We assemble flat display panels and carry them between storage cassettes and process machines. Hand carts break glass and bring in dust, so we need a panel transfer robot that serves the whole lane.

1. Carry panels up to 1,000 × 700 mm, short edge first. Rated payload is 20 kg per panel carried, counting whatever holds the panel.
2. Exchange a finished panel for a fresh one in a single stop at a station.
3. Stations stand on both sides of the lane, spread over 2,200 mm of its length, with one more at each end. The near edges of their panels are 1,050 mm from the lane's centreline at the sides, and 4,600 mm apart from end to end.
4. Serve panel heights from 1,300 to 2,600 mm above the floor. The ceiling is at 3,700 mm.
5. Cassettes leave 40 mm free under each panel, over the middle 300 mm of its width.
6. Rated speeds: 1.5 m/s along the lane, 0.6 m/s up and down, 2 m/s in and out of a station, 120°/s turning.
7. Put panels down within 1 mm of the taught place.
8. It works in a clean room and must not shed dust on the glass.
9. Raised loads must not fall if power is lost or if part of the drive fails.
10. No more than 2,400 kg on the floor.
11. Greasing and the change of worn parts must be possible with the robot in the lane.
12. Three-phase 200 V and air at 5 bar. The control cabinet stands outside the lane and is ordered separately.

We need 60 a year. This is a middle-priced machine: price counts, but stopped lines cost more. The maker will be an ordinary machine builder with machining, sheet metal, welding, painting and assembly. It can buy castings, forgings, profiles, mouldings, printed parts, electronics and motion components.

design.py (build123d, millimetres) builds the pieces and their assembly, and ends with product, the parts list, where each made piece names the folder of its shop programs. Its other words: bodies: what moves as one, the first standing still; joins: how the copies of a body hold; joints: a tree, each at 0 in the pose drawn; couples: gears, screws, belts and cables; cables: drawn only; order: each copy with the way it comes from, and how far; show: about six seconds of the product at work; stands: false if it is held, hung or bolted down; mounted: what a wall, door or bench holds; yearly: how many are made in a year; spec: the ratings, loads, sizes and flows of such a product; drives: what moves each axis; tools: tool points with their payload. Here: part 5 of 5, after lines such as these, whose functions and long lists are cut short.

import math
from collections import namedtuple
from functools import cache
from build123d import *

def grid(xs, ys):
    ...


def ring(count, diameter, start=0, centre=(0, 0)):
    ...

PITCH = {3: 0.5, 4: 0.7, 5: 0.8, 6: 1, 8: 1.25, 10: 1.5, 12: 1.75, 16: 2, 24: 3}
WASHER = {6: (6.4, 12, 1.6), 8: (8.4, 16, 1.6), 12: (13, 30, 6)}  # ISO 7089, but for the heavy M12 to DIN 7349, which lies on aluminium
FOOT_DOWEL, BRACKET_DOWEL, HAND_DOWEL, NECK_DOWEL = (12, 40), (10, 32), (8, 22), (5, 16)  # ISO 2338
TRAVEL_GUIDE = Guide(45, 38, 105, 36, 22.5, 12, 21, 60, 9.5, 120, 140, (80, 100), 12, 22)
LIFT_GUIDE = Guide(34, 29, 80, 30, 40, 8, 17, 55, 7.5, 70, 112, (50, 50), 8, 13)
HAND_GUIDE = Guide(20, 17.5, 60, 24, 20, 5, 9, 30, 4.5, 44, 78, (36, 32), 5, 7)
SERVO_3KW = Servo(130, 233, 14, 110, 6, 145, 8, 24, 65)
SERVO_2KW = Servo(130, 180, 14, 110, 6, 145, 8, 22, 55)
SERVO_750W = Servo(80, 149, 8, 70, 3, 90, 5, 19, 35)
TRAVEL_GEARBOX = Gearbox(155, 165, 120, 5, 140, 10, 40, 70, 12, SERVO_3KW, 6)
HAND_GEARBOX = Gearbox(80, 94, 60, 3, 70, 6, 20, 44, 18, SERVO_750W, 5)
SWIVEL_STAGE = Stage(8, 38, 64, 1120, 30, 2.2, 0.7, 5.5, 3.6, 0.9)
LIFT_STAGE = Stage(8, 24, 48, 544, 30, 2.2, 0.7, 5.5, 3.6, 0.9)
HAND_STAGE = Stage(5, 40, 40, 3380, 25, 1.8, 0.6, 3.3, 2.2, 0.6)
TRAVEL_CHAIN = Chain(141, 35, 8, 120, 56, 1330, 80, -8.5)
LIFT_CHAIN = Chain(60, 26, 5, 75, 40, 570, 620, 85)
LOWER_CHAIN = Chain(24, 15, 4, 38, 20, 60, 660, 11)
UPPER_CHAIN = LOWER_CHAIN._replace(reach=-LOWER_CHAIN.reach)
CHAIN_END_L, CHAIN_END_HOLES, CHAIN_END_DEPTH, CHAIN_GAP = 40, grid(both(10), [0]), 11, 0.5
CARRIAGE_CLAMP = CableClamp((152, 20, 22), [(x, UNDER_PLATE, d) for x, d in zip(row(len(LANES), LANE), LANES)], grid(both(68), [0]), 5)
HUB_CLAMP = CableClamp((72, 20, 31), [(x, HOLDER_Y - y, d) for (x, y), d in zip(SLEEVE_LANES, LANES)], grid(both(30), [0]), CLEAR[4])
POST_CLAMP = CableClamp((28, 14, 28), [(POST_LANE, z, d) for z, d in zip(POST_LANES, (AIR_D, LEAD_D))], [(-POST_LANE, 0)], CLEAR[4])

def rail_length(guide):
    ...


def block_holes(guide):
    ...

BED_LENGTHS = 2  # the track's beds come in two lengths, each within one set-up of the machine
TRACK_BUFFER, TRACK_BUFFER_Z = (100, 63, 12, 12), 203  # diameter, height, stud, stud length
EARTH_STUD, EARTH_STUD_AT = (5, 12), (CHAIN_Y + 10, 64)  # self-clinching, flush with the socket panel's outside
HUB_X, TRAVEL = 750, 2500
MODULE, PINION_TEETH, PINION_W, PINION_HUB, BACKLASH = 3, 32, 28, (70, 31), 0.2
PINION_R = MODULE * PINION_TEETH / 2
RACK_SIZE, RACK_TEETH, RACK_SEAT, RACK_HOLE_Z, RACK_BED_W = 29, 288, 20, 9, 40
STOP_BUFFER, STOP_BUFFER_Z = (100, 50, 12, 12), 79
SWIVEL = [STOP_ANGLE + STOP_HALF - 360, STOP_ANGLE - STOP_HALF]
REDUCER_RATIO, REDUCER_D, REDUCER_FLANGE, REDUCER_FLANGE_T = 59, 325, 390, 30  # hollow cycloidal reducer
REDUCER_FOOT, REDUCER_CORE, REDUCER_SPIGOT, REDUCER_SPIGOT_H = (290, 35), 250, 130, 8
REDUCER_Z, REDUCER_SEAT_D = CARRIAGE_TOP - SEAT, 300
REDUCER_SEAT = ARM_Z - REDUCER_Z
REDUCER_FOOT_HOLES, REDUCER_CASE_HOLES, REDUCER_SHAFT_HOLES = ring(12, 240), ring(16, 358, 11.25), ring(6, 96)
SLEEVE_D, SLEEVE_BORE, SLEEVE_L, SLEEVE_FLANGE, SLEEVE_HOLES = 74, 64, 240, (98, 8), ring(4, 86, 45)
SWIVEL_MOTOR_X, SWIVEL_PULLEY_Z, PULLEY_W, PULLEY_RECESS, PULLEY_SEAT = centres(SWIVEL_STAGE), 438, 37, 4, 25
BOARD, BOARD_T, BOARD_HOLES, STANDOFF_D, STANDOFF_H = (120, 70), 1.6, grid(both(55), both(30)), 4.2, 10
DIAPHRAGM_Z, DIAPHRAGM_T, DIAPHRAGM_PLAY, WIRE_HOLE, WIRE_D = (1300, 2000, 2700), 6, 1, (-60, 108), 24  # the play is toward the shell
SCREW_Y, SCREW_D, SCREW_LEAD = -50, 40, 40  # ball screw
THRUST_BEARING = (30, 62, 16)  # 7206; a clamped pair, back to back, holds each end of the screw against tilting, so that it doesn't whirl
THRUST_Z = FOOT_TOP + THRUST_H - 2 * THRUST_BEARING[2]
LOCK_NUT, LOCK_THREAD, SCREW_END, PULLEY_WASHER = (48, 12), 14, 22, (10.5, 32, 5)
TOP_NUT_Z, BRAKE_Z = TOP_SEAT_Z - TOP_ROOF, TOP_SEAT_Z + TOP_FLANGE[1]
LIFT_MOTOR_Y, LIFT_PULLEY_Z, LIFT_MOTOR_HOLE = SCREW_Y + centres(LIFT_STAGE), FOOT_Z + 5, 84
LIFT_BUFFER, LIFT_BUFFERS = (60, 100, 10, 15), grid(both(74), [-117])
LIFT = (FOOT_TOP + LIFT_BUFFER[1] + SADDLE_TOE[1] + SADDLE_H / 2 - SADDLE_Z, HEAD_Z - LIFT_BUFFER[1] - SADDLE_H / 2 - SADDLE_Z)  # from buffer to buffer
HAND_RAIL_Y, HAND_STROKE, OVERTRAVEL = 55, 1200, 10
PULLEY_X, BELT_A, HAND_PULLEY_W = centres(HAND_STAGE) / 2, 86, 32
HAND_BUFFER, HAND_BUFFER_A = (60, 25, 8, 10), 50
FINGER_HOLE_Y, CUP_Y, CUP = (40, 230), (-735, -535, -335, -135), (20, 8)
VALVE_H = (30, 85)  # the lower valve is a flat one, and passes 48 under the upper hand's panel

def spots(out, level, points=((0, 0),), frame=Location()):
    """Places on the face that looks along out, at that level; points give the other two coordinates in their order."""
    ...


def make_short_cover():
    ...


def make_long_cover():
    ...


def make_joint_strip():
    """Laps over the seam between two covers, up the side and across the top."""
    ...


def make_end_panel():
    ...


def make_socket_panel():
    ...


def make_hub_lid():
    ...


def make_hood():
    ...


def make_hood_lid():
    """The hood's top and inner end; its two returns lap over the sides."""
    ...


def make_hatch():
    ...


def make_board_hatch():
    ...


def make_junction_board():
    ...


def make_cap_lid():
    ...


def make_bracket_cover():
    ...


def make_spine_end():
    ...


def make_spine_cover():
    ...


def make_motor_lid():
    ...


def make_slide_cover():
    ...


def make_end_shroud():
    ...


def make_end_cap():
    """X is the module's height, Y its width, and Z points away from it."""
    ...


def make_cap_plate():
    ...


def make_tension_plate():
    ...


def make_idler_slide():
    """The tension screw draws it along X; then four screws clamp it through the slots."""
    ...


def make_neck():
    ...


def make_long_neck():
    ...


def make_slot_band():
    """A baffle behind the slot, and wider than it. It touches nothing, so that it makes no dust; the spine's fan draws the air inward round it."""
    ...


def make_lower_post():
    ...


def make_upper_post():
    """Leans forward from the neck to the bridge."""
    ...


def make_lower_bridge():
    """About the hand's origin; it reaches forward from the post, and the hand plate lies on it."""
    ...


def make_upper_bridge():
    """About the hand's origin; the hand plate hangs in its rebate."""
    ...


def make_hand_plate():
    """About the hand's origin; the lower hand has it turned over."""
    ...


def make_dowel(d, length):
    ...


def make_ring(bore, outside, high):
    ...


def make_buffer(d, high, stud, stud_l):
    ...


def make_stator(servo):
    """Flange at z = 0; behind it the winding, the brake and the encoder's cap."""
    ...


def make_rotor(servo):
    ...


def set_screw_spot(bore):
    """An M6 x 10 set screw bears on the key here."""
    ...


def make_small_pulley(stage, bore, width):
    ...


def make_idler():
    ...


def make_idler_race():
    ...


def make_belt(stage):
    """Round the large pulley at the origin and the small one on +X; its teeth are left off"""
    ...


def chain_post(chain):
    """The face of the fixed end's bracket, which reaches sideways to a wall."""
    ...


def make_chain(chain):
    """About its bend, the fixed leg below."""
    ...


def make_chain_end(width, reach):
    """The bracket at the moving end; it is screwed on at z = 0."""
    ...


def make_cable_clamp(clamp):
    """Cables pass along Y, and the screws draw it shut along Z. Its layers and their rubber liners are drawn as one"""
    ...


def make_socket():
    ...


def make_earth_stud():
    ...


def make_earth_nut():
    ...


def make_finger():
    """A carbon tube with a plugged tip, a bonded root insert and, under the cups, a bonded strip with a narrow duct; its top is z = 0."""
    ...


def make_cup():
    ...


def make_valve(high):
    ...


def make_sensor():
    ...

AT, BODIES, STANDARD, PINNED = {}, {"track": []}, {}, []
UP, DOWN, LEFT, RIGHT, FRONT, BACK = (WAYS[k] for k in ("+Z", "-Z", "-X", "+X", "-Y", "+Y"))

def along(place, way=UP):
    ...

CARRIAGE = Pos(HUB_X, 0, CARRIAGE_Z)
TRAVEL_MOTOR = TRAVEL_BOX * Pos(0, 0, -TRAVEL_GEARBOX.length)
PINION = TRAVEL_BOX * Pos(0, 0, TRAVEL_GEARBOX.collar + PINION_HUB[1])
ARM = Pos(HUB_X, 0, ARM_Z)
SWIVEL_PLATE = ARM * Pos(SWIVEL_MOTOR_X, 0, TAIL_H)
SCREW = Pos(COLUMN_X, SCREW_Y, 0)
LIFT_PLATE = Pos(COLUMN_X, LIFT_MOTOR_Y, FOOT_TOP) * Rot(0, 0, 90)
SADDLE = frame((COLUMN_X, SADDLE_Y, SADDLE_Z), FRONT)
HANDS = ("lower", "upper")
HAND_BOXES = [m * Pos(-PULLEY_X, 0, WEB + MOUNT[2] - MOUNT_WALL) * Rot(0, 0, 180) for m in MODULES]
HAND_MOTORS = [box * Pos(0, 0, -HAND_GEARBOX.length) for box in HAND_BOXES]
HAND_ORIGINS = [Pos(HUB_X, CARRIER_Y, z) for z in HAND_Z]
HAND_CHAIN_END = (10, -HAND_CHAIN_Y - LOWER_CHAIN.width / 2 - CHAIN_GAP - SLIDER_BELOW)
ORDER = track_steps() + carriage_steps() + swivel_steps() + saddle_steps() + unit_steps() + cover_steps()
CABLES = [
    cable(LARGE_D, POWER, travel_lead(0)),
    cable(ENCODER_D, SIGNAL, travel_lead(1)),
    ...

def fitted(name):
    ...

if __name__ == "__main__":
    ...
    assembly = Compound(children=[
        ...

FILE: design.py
        *[at * make_small_pulley(HAND_STAGE, HAND_GEARBOX.shaft, HAND_PULLEY_W) for at in AT["Hand pulley"]],  # Hand pulley
        *[at * make_stator(SERVO_750W) for at in AT["Motor 750 W"]],  # Motor 750 W
        *[at * make_rotor(SERVO_750W) for at in AT["Rotor 750 W"]],  # Rotor 750 W
        *[at * make_buffer(*HAND_BUFFER) for at in AT["Hand buffer"]],  # Hand buffer
        *[at * make_idler_slide() for at in AT["Idler slide"]],  # Idler slide
        *[at * make_idler_race() for at in AT["Idler race"]],  # Idler race
        *[at * make_idler() for at in AT["Idler"]],  # Idler
        *[at * make_belt(HAND_STAGE) for at in AT["Hand belt"]],  # Hand belt
        AT["Lower chain"][0] * make_chain(LOWER_CHAIN),  # Lower chain-1
        AT["Lower chain end"][0] * make_chain_end(*HAND_CHAIN_END),  # Lower chain end-1
        *[at * make_end_cap() for at in AT["End cap"]],  # End cap
        *[at * make_slot_band() for at in AT["Slot band"]],  # Slot band
        AT["Neck"][0] * make_neck(),  # Neck-1
        AT["Long neck"][0] * make_long_neck(),  # Long neck-1
        *[at * make_dowel(*NECK_DOWEL) for at in AT["Neck dowel"]],  # Neck dowel
        *[at * make_slide_cover() for at in AT["Slide cover"]],  # Slide cover
        *[at * make_end_shroud() for at in AT["End shroud"]],  # End shroud
        *[at * make_cap_plate() for at in AT["Cap plate"]],  # Cap plate
        *[at * make_tension_plate() for at in AT["Tension plate"]],  # Tension plate
        AT["Lower post"][0] * make_lower_post(),  # Lower post-1
        *[at * make_cable_clamp(POST_CLAMP) for at in AT["Post cable clamp"]],  # Post cable clamp
        AT["Upper chain"][0] * make_chain(UPPER_CHAIN),  # Upper chain-1
        AT["Upper chain end"][0] * make_chain_end(*HAND_CHAIN_END),  # Upper chain end-1
        AT["Upper post"][0] * make_upper_post(),  # Upper post-1
        *[at * make_spine_end() for at in AT["Spine end"]],  # Spine end
        AT["Spine cover"][0] * make_spine_cover(),  # Spine cover-1
        *[at * make_motor_lid() for at in AT["Motor lid"]],  # Motor lid
        *[at * make_hand_plate() for at in AT["Hand plate"]],  # Hand plate
        *[at * make_sensor() for at in AT["Sensor"]],  # Sensor
        *[at * make_finger() for at in AT["Finger"]],  # Finger
        *[at * make_cup() for at in AT["Suction cup"]],  # Suction cup
        *[at * make_dowel(*HAND_DOWEL) for at in AT["Hand dowel"]],  # Hand dowel
        AT["Lower bridge"][0] * make_lower_bridge(),  # Lower bridge-1
        AT["Flat vacuum valve"][0] * make_valve(VALVE_H[0]),  # Flat vacuum valve-1
        AT["Vacuum valve"][0] * make_valve(VALVE_H[1]),  # Vacuum valve-1
        AT["Upper bridge"][0] * make_upper_bridge(),  # Upper bridge-1
        *[at * make_board_hatch() for at in AT["Board hatch"]],  # Board hatch
        *[at * make_ring(3, STANDOFF_D, STANDOFF_H) for at in AT["Stand-off"]],  # Stand-off
        *[at * make_junction_board() for at in AT["Junction board"]],  # Junction board
        AT["Bracket cover"][0] * make_bracket_cover(),  # Bracket cover-1
        AT["Hatch"][0] * make_hatch(),  # Hatch-1
        AT["Cap lid"][0] * make_cap_lid(),  # Cap lid-1
        AT["Hood"][0] * make_hood(),  # Hood-1
        AT["Hood lid"][0] * make_hood_lid(),  # Hood lid-1
        AT["Hub lid"][0] * make_hub_lid(),  # Hub lid-1
        *[at * make_short_cover() for at in AT["Short cover"]],  # Short cover
        *[at * make_long_cover() for at in AT["Long cover"]],  # Long cover
        *[at * make_joint_strip() for at in AT["Joint strip"]],  # Joint strip
        AT["End panel"][0] * make_end_panel(),  # End panel-1
        AT["Earth stud"][0] * make_earth_stud(),  # Earth stud-1
        AT["Earth nut"][0] * make_earth_nut(),  # Earth nut-1
        AT["Socket panel"][0] * make_socket_panel(),  # Socket panel-1
        *[at * make_socket() for at in AT["Socket"]],  # Socket
        *fitted("Jack screw"),  # Jack screw
        *fitted("Travel rail screw"),  # Travel rail screw
        *fitted("Rack screw"),  # Rack screw
        *fitted("Trough screw"),  # Trough screw
        *fitted("Reducer foot screw"),  # Reducer foot screw
        *fitted("Sleeve screw"),  # Sleeve screw
        *fitted("Carriage clamp screw"),  # Carriage clamp screw
        *fitted("Travel gearbox screw"),  # Travel gearbox screw
        *fitted("End screw"),  # End screw
        *fitted("Motor screw"),  # Motor screw
        *fitted("Drive bracket screw"),  # Drive bracket screw
        *fitted("Travel block screw"),  # Travel block screw
        *fitted("Chain arm screw"),  # Chain arm screw
        *fitted("Chain screw"),  # Chain screw
        *fitted("Chain end screw"),  # Chain end screw
        *fitted("Dog screw"),  # Dog screw
        *fitted("Lift rail screw"),  # Lift rail screw
        *fitted("Set screw"),  # Set screw
        *fitted("Motor plate screw"),  # Motor plate screw
        *fitted("Retainer screw"),  # Retainer screw
        *fitted("Thrust housing screw"),  # Thrust housing screw
        *fitted("Nut housing screw"),  # Nut housing screw
        *fitted("Lift block screw"),  # Lift block screw
        *fitted("Ball nut screw"),  # Ball nut screw
        *fitted("Top housing screw"),  # Top housing screw
        *fitted("Brake screw"),  # Brake screw
        *fitted("Cap screw"),  # Cap screw
        *fitted("Foot screw"),  # Foot screw
        *fitted("Reducer case screw"),  # Reducer case screw
        *fitted("Swivel pulley screw"),  # Swivel pulley screw
        *fitted("Holder screw"),  # Holder screw
        *fitted("Cable clamp screw"),  # Cable clamp screw
        *fitted("Flange screw"),  # Flange screw
        *fitted("Motor cover screw"),  # Motor cover screw
        *fitted("Face screw"),  # Face screw
        *fitted("Cover screw"),  # Cover screw
        *fitted("Saddle plate screw"),  # Saddle plate screw
        *fitted("Bracket screw"),  # Bracket screw
        *fitted("Module screw"),  # Module screw
        *fitted("Hand rail screw"),  # Hand rail screw
        *fitted("Hand block screw"),  # Hand block screw
        *fitted("Slider screw"),  # Slider screw
        *fitted("Hand gearbox screw"),  # Hand gearbox screw
        *fitted("Hand motor screw"),  # Hand motor screw
        *fitted("Mount screw"),  # Mount screw
        *fitted("Idler screw"),  # Idler screw
        *fitted("Idler slide screw"),  # Idler slide screw
        *fitted("Hand chain screw"),  # Hand chain screw
        *fitted("End cap screw"),  # End cap screw
        *fitted("Tension screw"),  # Tension screw
        *fitted("Post screw"),  # Post screw
        *fitted("Spine end screw"),  # Spine end screw
        *fitted("Spine screw"),  # Spine screw
        *fitted("Sensor screw"),  # Sensor screw
        *fitted("Finger screw"),  # Finger screw
        *fitted("Upper hand screw"),  # Upper hand screw
        *fitted("Upper bridge screw"),  # Upper bridge screw
        *fitted("Board screw"),  # Board screw
        *fitted("Lid screw"),  # Lid screw
        *fitted("Track cover screw"),  # Track cover screw
    ])

# ---------------------------------------------------------------- the product
WHITE, GREY, DARK, BLACK, LILAC = "#d4d4d4 paint", "#8c8c8a paint", "#55585d paint", "#2a2b2e paint", "#b8b5d4 paint"
SILVER, OLIVE, PLATE_GREY = "#b4b3b8 paint", "#4c4c48 paint", "#a6a6a6 paint"
S235, DC01, AL, AL_SHEET, AL_PROFILE = "mild steel S235", "steel DC01", "aluminium 6061-T6", "aluminium 5052-H32", "aluminium 6063-T6"
MADE = {
    (S235, BLACK): ["Sleeper", "End tube", "Cover rib"],
    (S235, GREY): ["Track beam", "Travel bed", "Rack bed", "Buffer post", "Post cap", "Lock lug"],
    (S235, "zinc steel"): ["Level pad", "Foot shim", "Chain arm", "Motor plate", "Cable holder"],
    (DC01, DARK): ["Short cover", "Long cover", "Joint strip", "Cable trough"],
    (DC01, BLACK): ["End panel", "Socket panel"],
    (DC01, WHITE): ["Hood", "Hood lid", "Hatch", "Board hatch"],
    (S235, WHITE): ["Carriage plate", "Carriage rib", "Strike plate", "Lock eye", "Drive bracket", "Swivel stop", "Column foot", "Column shell", "Column head"],
    (S235, "black paint"): ["Column tube", "Lift bed", "Diaphragm"],
    ("steel C45", WHITE): ["Stop dog"],
    ("steel C45", "blackened steel"): ["Thrust housing", "Bearing retainer", "Top housing"],
    (AL_PROFILE, "aluminium"): ["Slider"],
    ("ductile iron", WHITE): ["Radial arm"],
    ("aluminium A356", SILVER): ["Bracket"],
    (AL_SHEET, WHITE): ["Hub lid", "Cap lid", "Face cover", "Long panel", "Port panel", "Middle panel", "Motor cover"],
    (AL_SHEET, PLATE_GREY): ["Bracket cover", "Spine cover", "Cap plate", "Tension plate"],
    (AL_SHEET, LILAC): ["Motor lid"],
    (AL_SHEET, OLIVE): ["Slide cover", "End shroud"],
    (AL, WHITE): ["Column cap"],
    (AL, LILAC): ["Saddle plate"],
    (AL, OLIVE): ["End cap", "Lower post", "Upper post"],
    (AL, SILVER): ["Spine end"],
    (AL, "aluminium"): ["Swivel pulley", "Lift pulley", "Nut housing", "Drive mount", "Idler slide", "Belt clamp", "Neck", "Long neck", "Lower bridge", "Upper bridge", "Hand plate"],
    (AL, "black paint"): ["Saddle"],
    (AL_PROFILE, OLIVE): ["Slide housing", "Spine"],
    ("stainless steel 304", "stainless steel"): ["Slot band"],
    ("acetal (POM)", "white plastic"): ["Cable sleeve"],
    ("FR4", "green plastic"): ["Junction board"],
    ("steel C45", "steel"): ["Bearing shim"],
}


def threads(places, m, depth, male=False):
    return [{"male": male, "d": m, "pitch": PITCH.get(m, 1.5), "from": list(p.position), "to": list((p * Pos(0, 0, -depth)).position)} for p in places]


def bought(what, finish, grams, tapped_holes=(), material="steel"):
    return {"bought": what, "finish": finish, "material": material, "grams": grams, **({"threads": list(tapped_holes)} if tapped_holes else {})}


def guide_pieces(name, guide, size, rail_grams, block_grams):
    holes = threads(spots("+Z", guide.height, block_holes(guide)), guide.block_screw, guide.block_depth)
    return {f"{name} rail": bought(f"profile rail size {size} x {rail_length(guide):.0f}, hardened and ground, black chrome", "blackened steel", rail_grams),
            f"{name} block": bought(f"ball runner block size {size}, preloaded, with seals", "blackened steel", block_grams, holes)}


def servo_pieces(power, rating, grams):
    what = f"AC servo motor 200 V {power}, {rating}, with 24 V brake and 17-bit absolute encoder"
    return {f"Motor {power}": bought(what, "black paint", 0.75 * grams), f"Rotor {power}": bought(what, "steel", 0.25 * grams)}


def gearbox_pieces(name, box, grams):
    what = f"planetary gearbox {box.ratio}:1, size {box.d}"
    holes = threads(spots("+Z", 0, ring(4, box.pcd, 45)), box.screw, 1.3 * box.screw + 4) + threads(spots("-Z", -box.length, ring(4, box.motor.pcd, 45)), box.motor.screw, 2 * box.motor.screw)
    return {f"{name} gearbox": bought(what, "aluminium", 0.69 * grams, holes), f"{name} gearbox input": bought(what, "steel", 0.06 * grams),
            f"{name} gearbox output": bought(what, "steel", 0.25 * grams, threads(spots("+Z", box.shaft_l), box.screw, 2.6 * box.screw))}


def set_screw_thread(bore):
    return threads([set_screw_spot(bore) * Pos(0, 0, 3)], 6, 12.7)


def chain_pieces(name, chain, grams):
    what = f"energy chain {chain.width} x {chain.height}, radius {chain.radius}, low-dust, with dividers, strain relief and end brackets"
    return {f"{name} chain": bought(what, "black plastic", grams, threads(chain_post(chain), 4, CHAIN_END_DEPTH), "PA6-GF30"),
            f"{name} chain end": bought(what, "black plastic", grams // 10, threads(spots("+Z", 0, CHAIN_END_HOLES), 4, CHAIN_END_DEPTH), "PA6-GF30")}


def buffer_piece(size, grams):
    return bought(f"urethane buffer {size[0]} x {size[1]} with M{size[2]} stud", "black rubber", grams, threads([Location()], size[2], size[3], male=True), "rubber")


def belt_piece(stage, grams, form="endless"):
    return bought(f"toothed belt {stage.length}-{stage.pitch}M-{stage.width}, polyurethane with steel cords, {form}", "black rubber", grams, material="rubber")


def clamp_piece(clamp, grams, tapped_holes=()):
    return bought(f"rubber-lined cable clamp, {len(clamp.ways)} ways", "black plastic", grams, tapped_holes, "PA6-GF30")


REDUCER_NAME = f"hollow cycloidal reducer {REDUCER_RATIO}:1, rated 2,550 Nm, main bearings for 12.7 kNm of tilt and 25 kNm in a shock, lip seals"
SCREW_NAME = f"ball screw {SCREW_D} x {SCREW_LEAD}, ground, with machined ends and preloaded flange nut"
BRAKE_NAME, IDLER_NAME = "spring-applied brake 32 Nm, 24 V 30 W, with two-wire pulse sensor", "flanged idler 40-5M-25 on two sealed ball bearings"
VALVE_NAME = "vacuum valve unit 24 V 2 W, latching, IO-Link, with ejector 40 l/min, exhaust filter, pressure switch and two sensor inputs"
THRUST_NAME = "sealed angular contact bearing 7206, 30 x 62 x 16, matched for preload back to back"
PIECES = {
    **{name: {"folder": name.lower().replace(" ", "_"), "material": material, "finish": finish} for (material, finish), names in MADE.items() for name in names},
    **{name: {"bought": standard} for name, standard in STANDARD.items()},  # cap screws are of grade 10.9; all screws but the covers' go in with thread locker
    **{f"Washer M{m}": {"bought": f"ISO7089 M{m}"} for m in (6, 8)},
    "Washer M12": bought("heavy washer DIN 7349, {} x {} x {}".format(*WASHER[12]), "zinc steel", 27),
    "Clinch nut": {"bought": "CLINCH M4"},
    **guide_pieces("Travel", TRAVEL_GUIDE, 45, 38700, 2800),
    **guide_pieces("Lift", LIFT_GUIDE, 35, 15600, 1450),
    **guide_pieces("Hand", HAND_GUIDE, 20, 3140, 300),
    **servo_pieces("3 kW", "14.3 Nm, 17.4 A", 12600),
    **servo_pieces("2 kW", "9.55 Nm, 11.5 A", 9500),
    **servo_pieces("750 W", "2.4 Nm, 4.1 A", 3100),
    **gearbox_pieces("Travel", TRAVEL_GEARBOX, 17000),
    **gearbox_pieces("Hand", HAND_GEARBOX, 2100),
    **chain_pieces("Travel", TRAVEL_CHAIN, 2600),
    **chain_pieces("Lift", LIFT_CHAIN, 980),
    **chain_pieces("Lower", LOWER_CHAIN, 120),
    **chain_pieces("Upper", UPPER_CHAIN, 120),
    "Floor anchor": bought("bonded floor anchor M16 with nut and washer", "zinc steel", 160),
    "Rack": bought(f"rack module {MODULE}, {RACK_TEETH} teeth, hardened and ground", "steel", 15500),
    "Pinion": bought(f"pinion module {MODULE}, {PINION_TEETH} teeth, hardened, keyed bore", "steel", 1950),
    "Reducer carrier": bought(REDUCER_NAME, "steel", 33000, threads(spots("-Z", 0, REDUCER_FOOT_HOLES), 12, 24) + threads(spots("-Z", -REDUCER_SPIGOT_H, SLEEVE_HOLES), 4, 10)),
    "Reducer case": bought(REDUCER_NAME, "blackened steel", 28000, threads(spots("+Z", REDUCER_SEAT, REDUCER_CASE_HOLES), 12, REDUCER_FLANGE_T)),
    "Reducer shaft": bought(REDUCER_NAME, "steel", 7000, threads(spots("+Z", SWIVEL_PULLEY_Z + PULLEY_RECESS - REDUCER_Z, REDUCER_SHAFT_HOLES), 6, 14)),
    "Swivel motor pulley": bought("flanged pulley 38-8M-30, keyed bore 22", "steel", 1850, set_screw_thread(SERVO_2KW.shaft)),
    "Lift motor pulley": bought("flanged pulley 24-8M-30, keyed bore 24", "steel", 600, set_screw_thread(SERVO_3KW.shaft)),
    "Hand pulley": bought("flanged pulley 40-5M-25, keyed bore 20", "aluminium", 230, set_screw_thread(HAND_GEARBOX.shaft), "aluminium"),
    "Idler": bought(IDLER_NAME, "aluminium", 260, material="aluminium"),
    "Idler race": bought(IDLER_NAME, "steel", 100),
    "Swivel belt": belt_piece(SWIVEL_STAGE, 194),
    "Lift belt": belt_piece(LIFT_STAGE, 95),
    "Hand belt": belt_piece(HAND_STAGE, 350, "cut from the roll"),  # its ends meet under the clamp, seven teeth each
    "Ball screw": bought(SCREW_NAME, "steel", 24000, threads(spots("-Z", LIFT_PULLEY_Z + 1), 10, 26) + threads([Pos(0, 0, THRUST_Z)], THRUST_BEARING[0], LOCK_THREAD, male=True)
                         + threads([Pos(0, 0, TOP_NUT_Z + LOCK_THREAD)], THRUST_BEARING[0], LOCK_THREAD + 2, male=True)),  # the upper thread runs on under its bearing
    "Ball nut": bought(SCREW_NAME, "steel", 2900),
    "Lock nut": bought("precision lock nut M30 x 1.5", "blackened steel", 100, threads([Location()], THRUST_BEARING[0], LOCK_NUT[1])),
    "End washer": bought("hardened shaft end washer 10.5 x 32 x 5", "zinc steel", 28),
    "Pinion washer": bought("hardened shaft end washer 10.5 x 50 x 5", "zinc steel", 74),
    "Thrust bearing outer ring": bought(THRUST_NAME, "steel", 130),
    "Thrust bearing inner ring": bought(THRUST_NAME, "steel", 70),
    "Top bearing outer ring": bought(THRUST_NAME, "steel", 130),
    "Top bearing inner ring": bought(THRUST_NAME, "steel", 70),
    "Screw brake": bought(BRAKE_NAME, "blackened steel", 3200),
    "Brake disc": bought(BRAKE_NAME, "steel", 400),
    "Track buffer": buffer_piece(TRACK_BUFFER, 450),  # 850 J each; the carriage has 1,400 J at full speed
    "Stop buffer": buffer_piece(STOP_BUFFER, 480),  # of the harder grade, 1,100 J; the turret has 850 J at full speed
    "Lift buffer": buffer_piece(LIFT_BUFFER, 260),
    "Hand buffer": buffer_piece(HAND_BUFFER, 80),  # 120 J; the loaded upper hand and its drive have 110 J at full speed
    **{f"{name} dowel": {"bought": "ISO2338 {}x{}".format(*size)} for name, size in (("Foot", FOOT_DOWEL), ("Bracket", BRACKET_DOWEL), ("Hand", HAND_DOWEL), ("Neck", NECK_DOWEL))},
    "Stand-off": {"bought": f"STANDOFF M3x{STANDOFF_H}"},
    "Fan": bought("fan 24 V 6 W, 120 mm, with finger guard and fine filter cassette", "#c8c8c8 plastic", 450, material="ABS"),
    "Socket": bought("power and signal inlet: heavy-duty bulkhead connector size 24B, keyed modular inserts 500 V, 70 A for the large motors", "#8c8c8a paint", 350, material="aluminium"),
    "Earth lug": bought("crimp ring terminal M5 for 10 mm2, tinned", "steel", 4, material="copper"),
    "Earth stud": {"bought": "STUD M{}x{}".format(*EARTH_STUD)},
    "Earth nut": {"bought": f"ISO7040 M{EARTH_STUD[0]}"},
    "Cable bush": bought(f"rubber grommet, push-in, for a {WIRE_D} mm hole", "black rubber", 4, material="rubber"),
    "Carriage cable clamp": clamp_piece(CARRIAGE_CLAMP, 120, threads(spots("-Z", 0, CARRIAGE_CLAMP.holes), 5, CARRIAGE_CLAMP.size[2])),
    "Hub cable clamp": clamp_piece(HUB_CLAMP, 60),
    "Post cable clamp": clamp_piece(POST_CLAMP, 15),
    "Finger": bought("carbon fibre fork finger 30 x 20 x 1020 with root insert and vacuum duct", "black plastic", 620, threads(spots("+Z", 0, grid([0], CUP_Y)), 5, 6), "carbon fibre"),
    "Suction cup": bought(f"suction cup {CUP[0]}, conductive rubber, on a hollow M5 stud with gasket and a check valve that shuts while the cup lies open", "black rubber", 4, threads([Location()], 5, 5, male=True), "rubber"),
    "Vacuum valve": bought(VALVE_NAME, "#c8c8c8 plastic", 600, material="aluminium"),
    "Flat vacuum valve": bought(f"{VALVE_NAME}, flat type", "#c8c8c8 plastic", 400, material="aluminium"),
    "Sensor": bought("reflective panel sensor 24 V", "#c8c8c8 plastic", 20, material="ABS"),
}
PIECES["Column shell"]["inside"] = "black paint"


def every(name):
    return [f"{name}-{k + 1}" for k in range(len(AT[name]))]


def joined(how, *pairs):
    return [[a, b, how] for firsts, seconds in pairs for a, b in zip(firsts, seconds)]


def each(name, times):
    return [copy for copy in every(name) for _ in range(times)]


JOINS = joined(
    "weld",  # MAG fillet welds; the beds and seats of frame, carriage and column are machined after welding
    (each("Track beam", 6), every("Sleeper") * 2), (each("End tube", 2), every("Track beam") * 2),
    (every("Travel bed"), each("Track beam", BED_LENGTHS)), (every("Rack bed"), each("Track beam", BED_LENGTHS)),
    (every("Buffer post"), each("End tube", 2)), (every("Post cap"), every("Buffer post")), (every("Lock lug"), each("End tube", 2)), (every("Cover rib"), each("Sleeper", 2)),
    (every("Carriage rib") + every("Strike plate") + every("Lock eye") + every("Swivel stop"), each("Carriage plate", 11)),
    (every("Column tube"), each("Column foot", 2)), (every("Lift bed"), every("Column tube")), (each("Diaphragm", 2), every("Column tube") * 3),
    (each("Column head", 2), every("Column tube")),
    (each("Column shell", 4), every("Column foot") + every("Column head") + every("Column tube")),
) + joined(
    "press",
    *PINNED,
    (every("Cable bush"), every("Diaphragm")),
    (every("Brake disc"), every("Ball screw")),  # its hub is pushed on and driven by the flat, and the disc floats on the hub
    # Stand-offs, nuts and stud clinch into their sheets
    (every("Stand-off"), each("Board hatch", 4)), (every("Earth stud"), every("Socket panel")),
    (every("Clinch nut"), each("Face cover", 20) + each("Hood", 4) + each("Socket panel", 8)),
)


def hinge(name, on, place):
    return {"name": name, "type": "hinge", "on": on, "moves": name, "at": list(place.position), "axis": along(place)}


def slide(name, on, moves, place, axis, span):
    return {"name": name, "type": "slide", "on": on, "moves": moves, "at": list(place.position), "axis": axis, "range": span}

# The ranges run from buffer to buffer; the controller stops 10 mm or 5 degrees short of them. The safety board in the cabinet watches
# each axis's place and speed, and brakes it where it could no longer stop before its buffer.
HAND_RANGE = [-OVERTRAVEL, HAND_STROKE + OVERTRAVEL]
JOINTS = [
    slide("travel", "track", "carriage", CARRIAGE, RIGHT, [0, TRAVEL]),
    hinge("travel pinion", "carriage", PINION),
    hinge("travel rotor", "carriage", TRAVEL_MOTOR),
    {"name": "swivel", "type": "hinge", "on": "carriage", "moves": "turret", "at": list(ARM.position), "axis": UP, "range": SWIVEL},
    hinge("reducer input", "turret", ARM),
    hinge("swivel rotor", "turret", SWIVEL_PLATE),
    slide("lift", "turret", "saddle", SADDLE, UP, LIFT),
    hinge("ball screw", "turret", SCREW * Pos(0, 0, THRUST_Z)),
    hinge("lift rotor", "turret", LIFT_PLATE),
    *[joint for k, hand in enumerate(HANDS) for joint in (
        slide(f"{hand} slide", "saddle", f"{hand} hand", AT["Slider"][k], FRONT, HAND_RANGE),
        hinge(f"{hand} pulley", "saddle", HAND_BOXES[k]),
        hinge(f"{hand} rotor", "saddle", HAND_MOTORS[k]),
        hinge(f"{hand} idler", "saddle", AT["Idler"][k]))],
]
HAND_RATIO = 360 / (HAND_STAGE.small * HAND_STAGE.pitch)
COUPLES = [
    {"follows": "travel pinion", "drive": "travel", "ratio": -math.degrees(1 / PINION_R), "between": ["Pinion-1", "Rack-1"]},
    {"follows": "travel rotor", "drive": "travel pinion", "ratio": TRAVEL_GEARBOX.ratio, "between": ["Travel gearbox input-1", "Travel gearbox output-1"], "unit": True},
    {"follows": "reducer input", "drive": "swivel", "ratio": REDUCER_RATIO, "between": ["Reducer shaft-1", "Reducer carrier-1"], "unit": True},
    {"follows": "swivel rotor", "drive": "reducer input", "between": ["Swivel motor pulley-1", "Swivel pulley-1"], "belt": "Swivel belt-1"},
    {"follows": "ball screw", "drive": "lift", "ratio": -360 / SCREW_LEAD, "between": ["Ball screw-1", "Ball nut-1"], "unit": True},
    {"follows": "lift rotor", "drive": "ball screw", "between": ["Lift motor pulley-1", "Lift pulley-1"], "belt": "Lift belt-1"},
    # A belt clamp is no wheel: it is fast to its belt's upper run, which moves 200 mm for each turn of the pulley
    *[couple for n, hand in enumerate(HANDS, 1) for couple in (
        {"follows": f"{hand} pulley", "drive": f"{hand} slide", "ratio": (2 * n - 3) * HAND_RATIO, "between": [f"Hand pulley-{n}", f"Belt clamp-{n}"], "belt": f"Hand belt-{n}"},
        {"follows": f"{hand} rotor", "drive": f"{hand} pulley", "ratio": HAND_GEARBOX.ratio, "between": [f"Hand gearbox input-{n}", f"Hand gearbox output-{n}"], "unit": True},
        {"follows": f"{hand} idler", "drive": f"{hand} pulley", "between": [f"Idler-{n}", f"Hand pulley-{n}"], "belt": f"Hand belt-{n}"})],
]
# Rated figures are the motors' (14.3, 9.55 and 2.4 Nm) through the gearing, less its losses.
# The peak is three times that.
DRIVES = [
    {"joint": "travel", "by": ["Motor 3 kW-1", "Rotor 3 kW-1"], "rated": 1600, "peak": 4800, "speed": 1500, "brake": True},
    {"joint": "swivel", "by": ["Motor 2 kW-1", "Rotor 2 kW-1"], "rated": 760, "peak": 2280, "speed": 120, "brake": True},
    {"joint": "lift", "by": ["Motor 3 kW-2", "Rotor 3 kW-2"], "rated": 3800, "peak": 11400, "speed": 600, "brake": True},
    *[{"joint": f"{hand} slide", "by": [f"Motor 750 W-{n}", f"Rotor 750 W-{n}"], "rated": 330, "peak": 990, "speed": 2000, "brake": True} for n, hand in enumerate(HANDS, 1)],
]

product = {
    "name": "Panel transfer robot",
    "yearly": 60,
    "pieces": PIECES,
    "bodies": BODIES,  # belts and energy chains move, but are listed with the link that carries their wheels or their fixed end
    "joins": JOINS,
    "joints": JOINTS,
    "couples": COUPLES,
    "drives": DRIVES,
    # The payload counts the fork. These short fingers carry panels to 1,100 x 810; at full stroke a panel's rear edge is 150 beyond the
    # arm unit's nose, and outside its swing. The hands pass each other with both loaded. A 65-inch panel, 1,440 x 810, takes longer
    # fingers on the same screws.
    "tools": [{"on": f"Hand plate-{k + 1}", "at": list((at * Pos(0, sum(CUP_Y) / len(CUP_Y), CUP[1])).position), "payload_kg": 20} for k, at in enumerate(HAND_ORIGINS)],
    # The controller stands in a cabinet of its own, fed with 3 x 200 V, 10 kVA, with a breaker for each rail; the cables end at the two sockets.
    # 200 V motor rails, one servo drive each, four cores with earth and a pair for the motor's 24 V brake:
    #   travel and lift 17.4 A (peak 52 A) on 4 mm2, swivel 11.5 A (35 A) on 2.5 mm2, each hand 4.1 A (12 A) on 1 mm2.
    # 24 V 10 A rail: five motor brakes (4 A), and through the two trunk cables, whose supply cores are fused at 2 A in the cabinet, the junction boards.
    #   The board in the radial arm serves the swivel and lift encoders, the column's two fans (0.25 A each, speed signal to an input) and,
    #   on a pair of its own from a safe output, the screw brake (1.25 A). The board in the bracket serves the hands' encoders, the spine's
    #   fan and the vacuum valves (IO-Link), to which the pressure switches and panel sensors report.
    # 5 V: each board makes it for its two absolute encoders (0.25 A, RS-485 pairs), and its 3.6 V cell keeps their count. The travel
    #   encoder has its own screened cable, with sense cores, to its drive, where its cell sits.
    # The safety board compares the screw brake's pulses with the lift encoder: if the belt jumps or parts, that brake closes within 10 mm.
    # The lines that twist in the hub part at plugs behind the radial arm's hatch, so that they and the swivel belt can be changed
    # Earth: 10 mm2 from the lower socket to lugs on the frame and on the socket panel; each motor cable's earth core bonds the link that it ends on.
    # Air, 5 bar, comes in at the upper socket, one tube to each hand; there an ejector draws the fingers' 70 cm3 down to -60 kPa in 0.2 s.
    # Stop buttons and door switches act on two channels in the cabinet: the drives brake, then lose torque, the main
    #   contactor drops and all six brakes close.
    "cables": CABLES,
    "order": ORDER,
    "stands": False,
    "mounted": every("Level pad") + every("Floor anchor"),
    "show": [
        {"move": {"lift": -250, "lower slide": HAND_STROKE}, "seconds": 0.8},
        {"move": {"lift": -200}, "seconds": 0.2},
        {"move": {"lower slide": 0}, "seconds": 0.8},
        {"move": {"travel": 2200, "swivel": -180, "lift": 700}, "seconds": 2},
        {"move": {"upper slide": HAND_STROKE}, "seconds": 0.8},
        {"move": {"lift": 750}, "seconds": 0.2},
        {"move": {"upper slide": 0}, "seconds": 0.8},
        {"move": {"lift": 820}, "seconds": 0.2},
        {"move": {"lower slide": HAND_STROKE}, "seconds": 0.8},
        {"move": {"lift": 770}, "seconds": 0.2},
    ],
    "spec": {"grams": 2000000, "volts": 200},
}
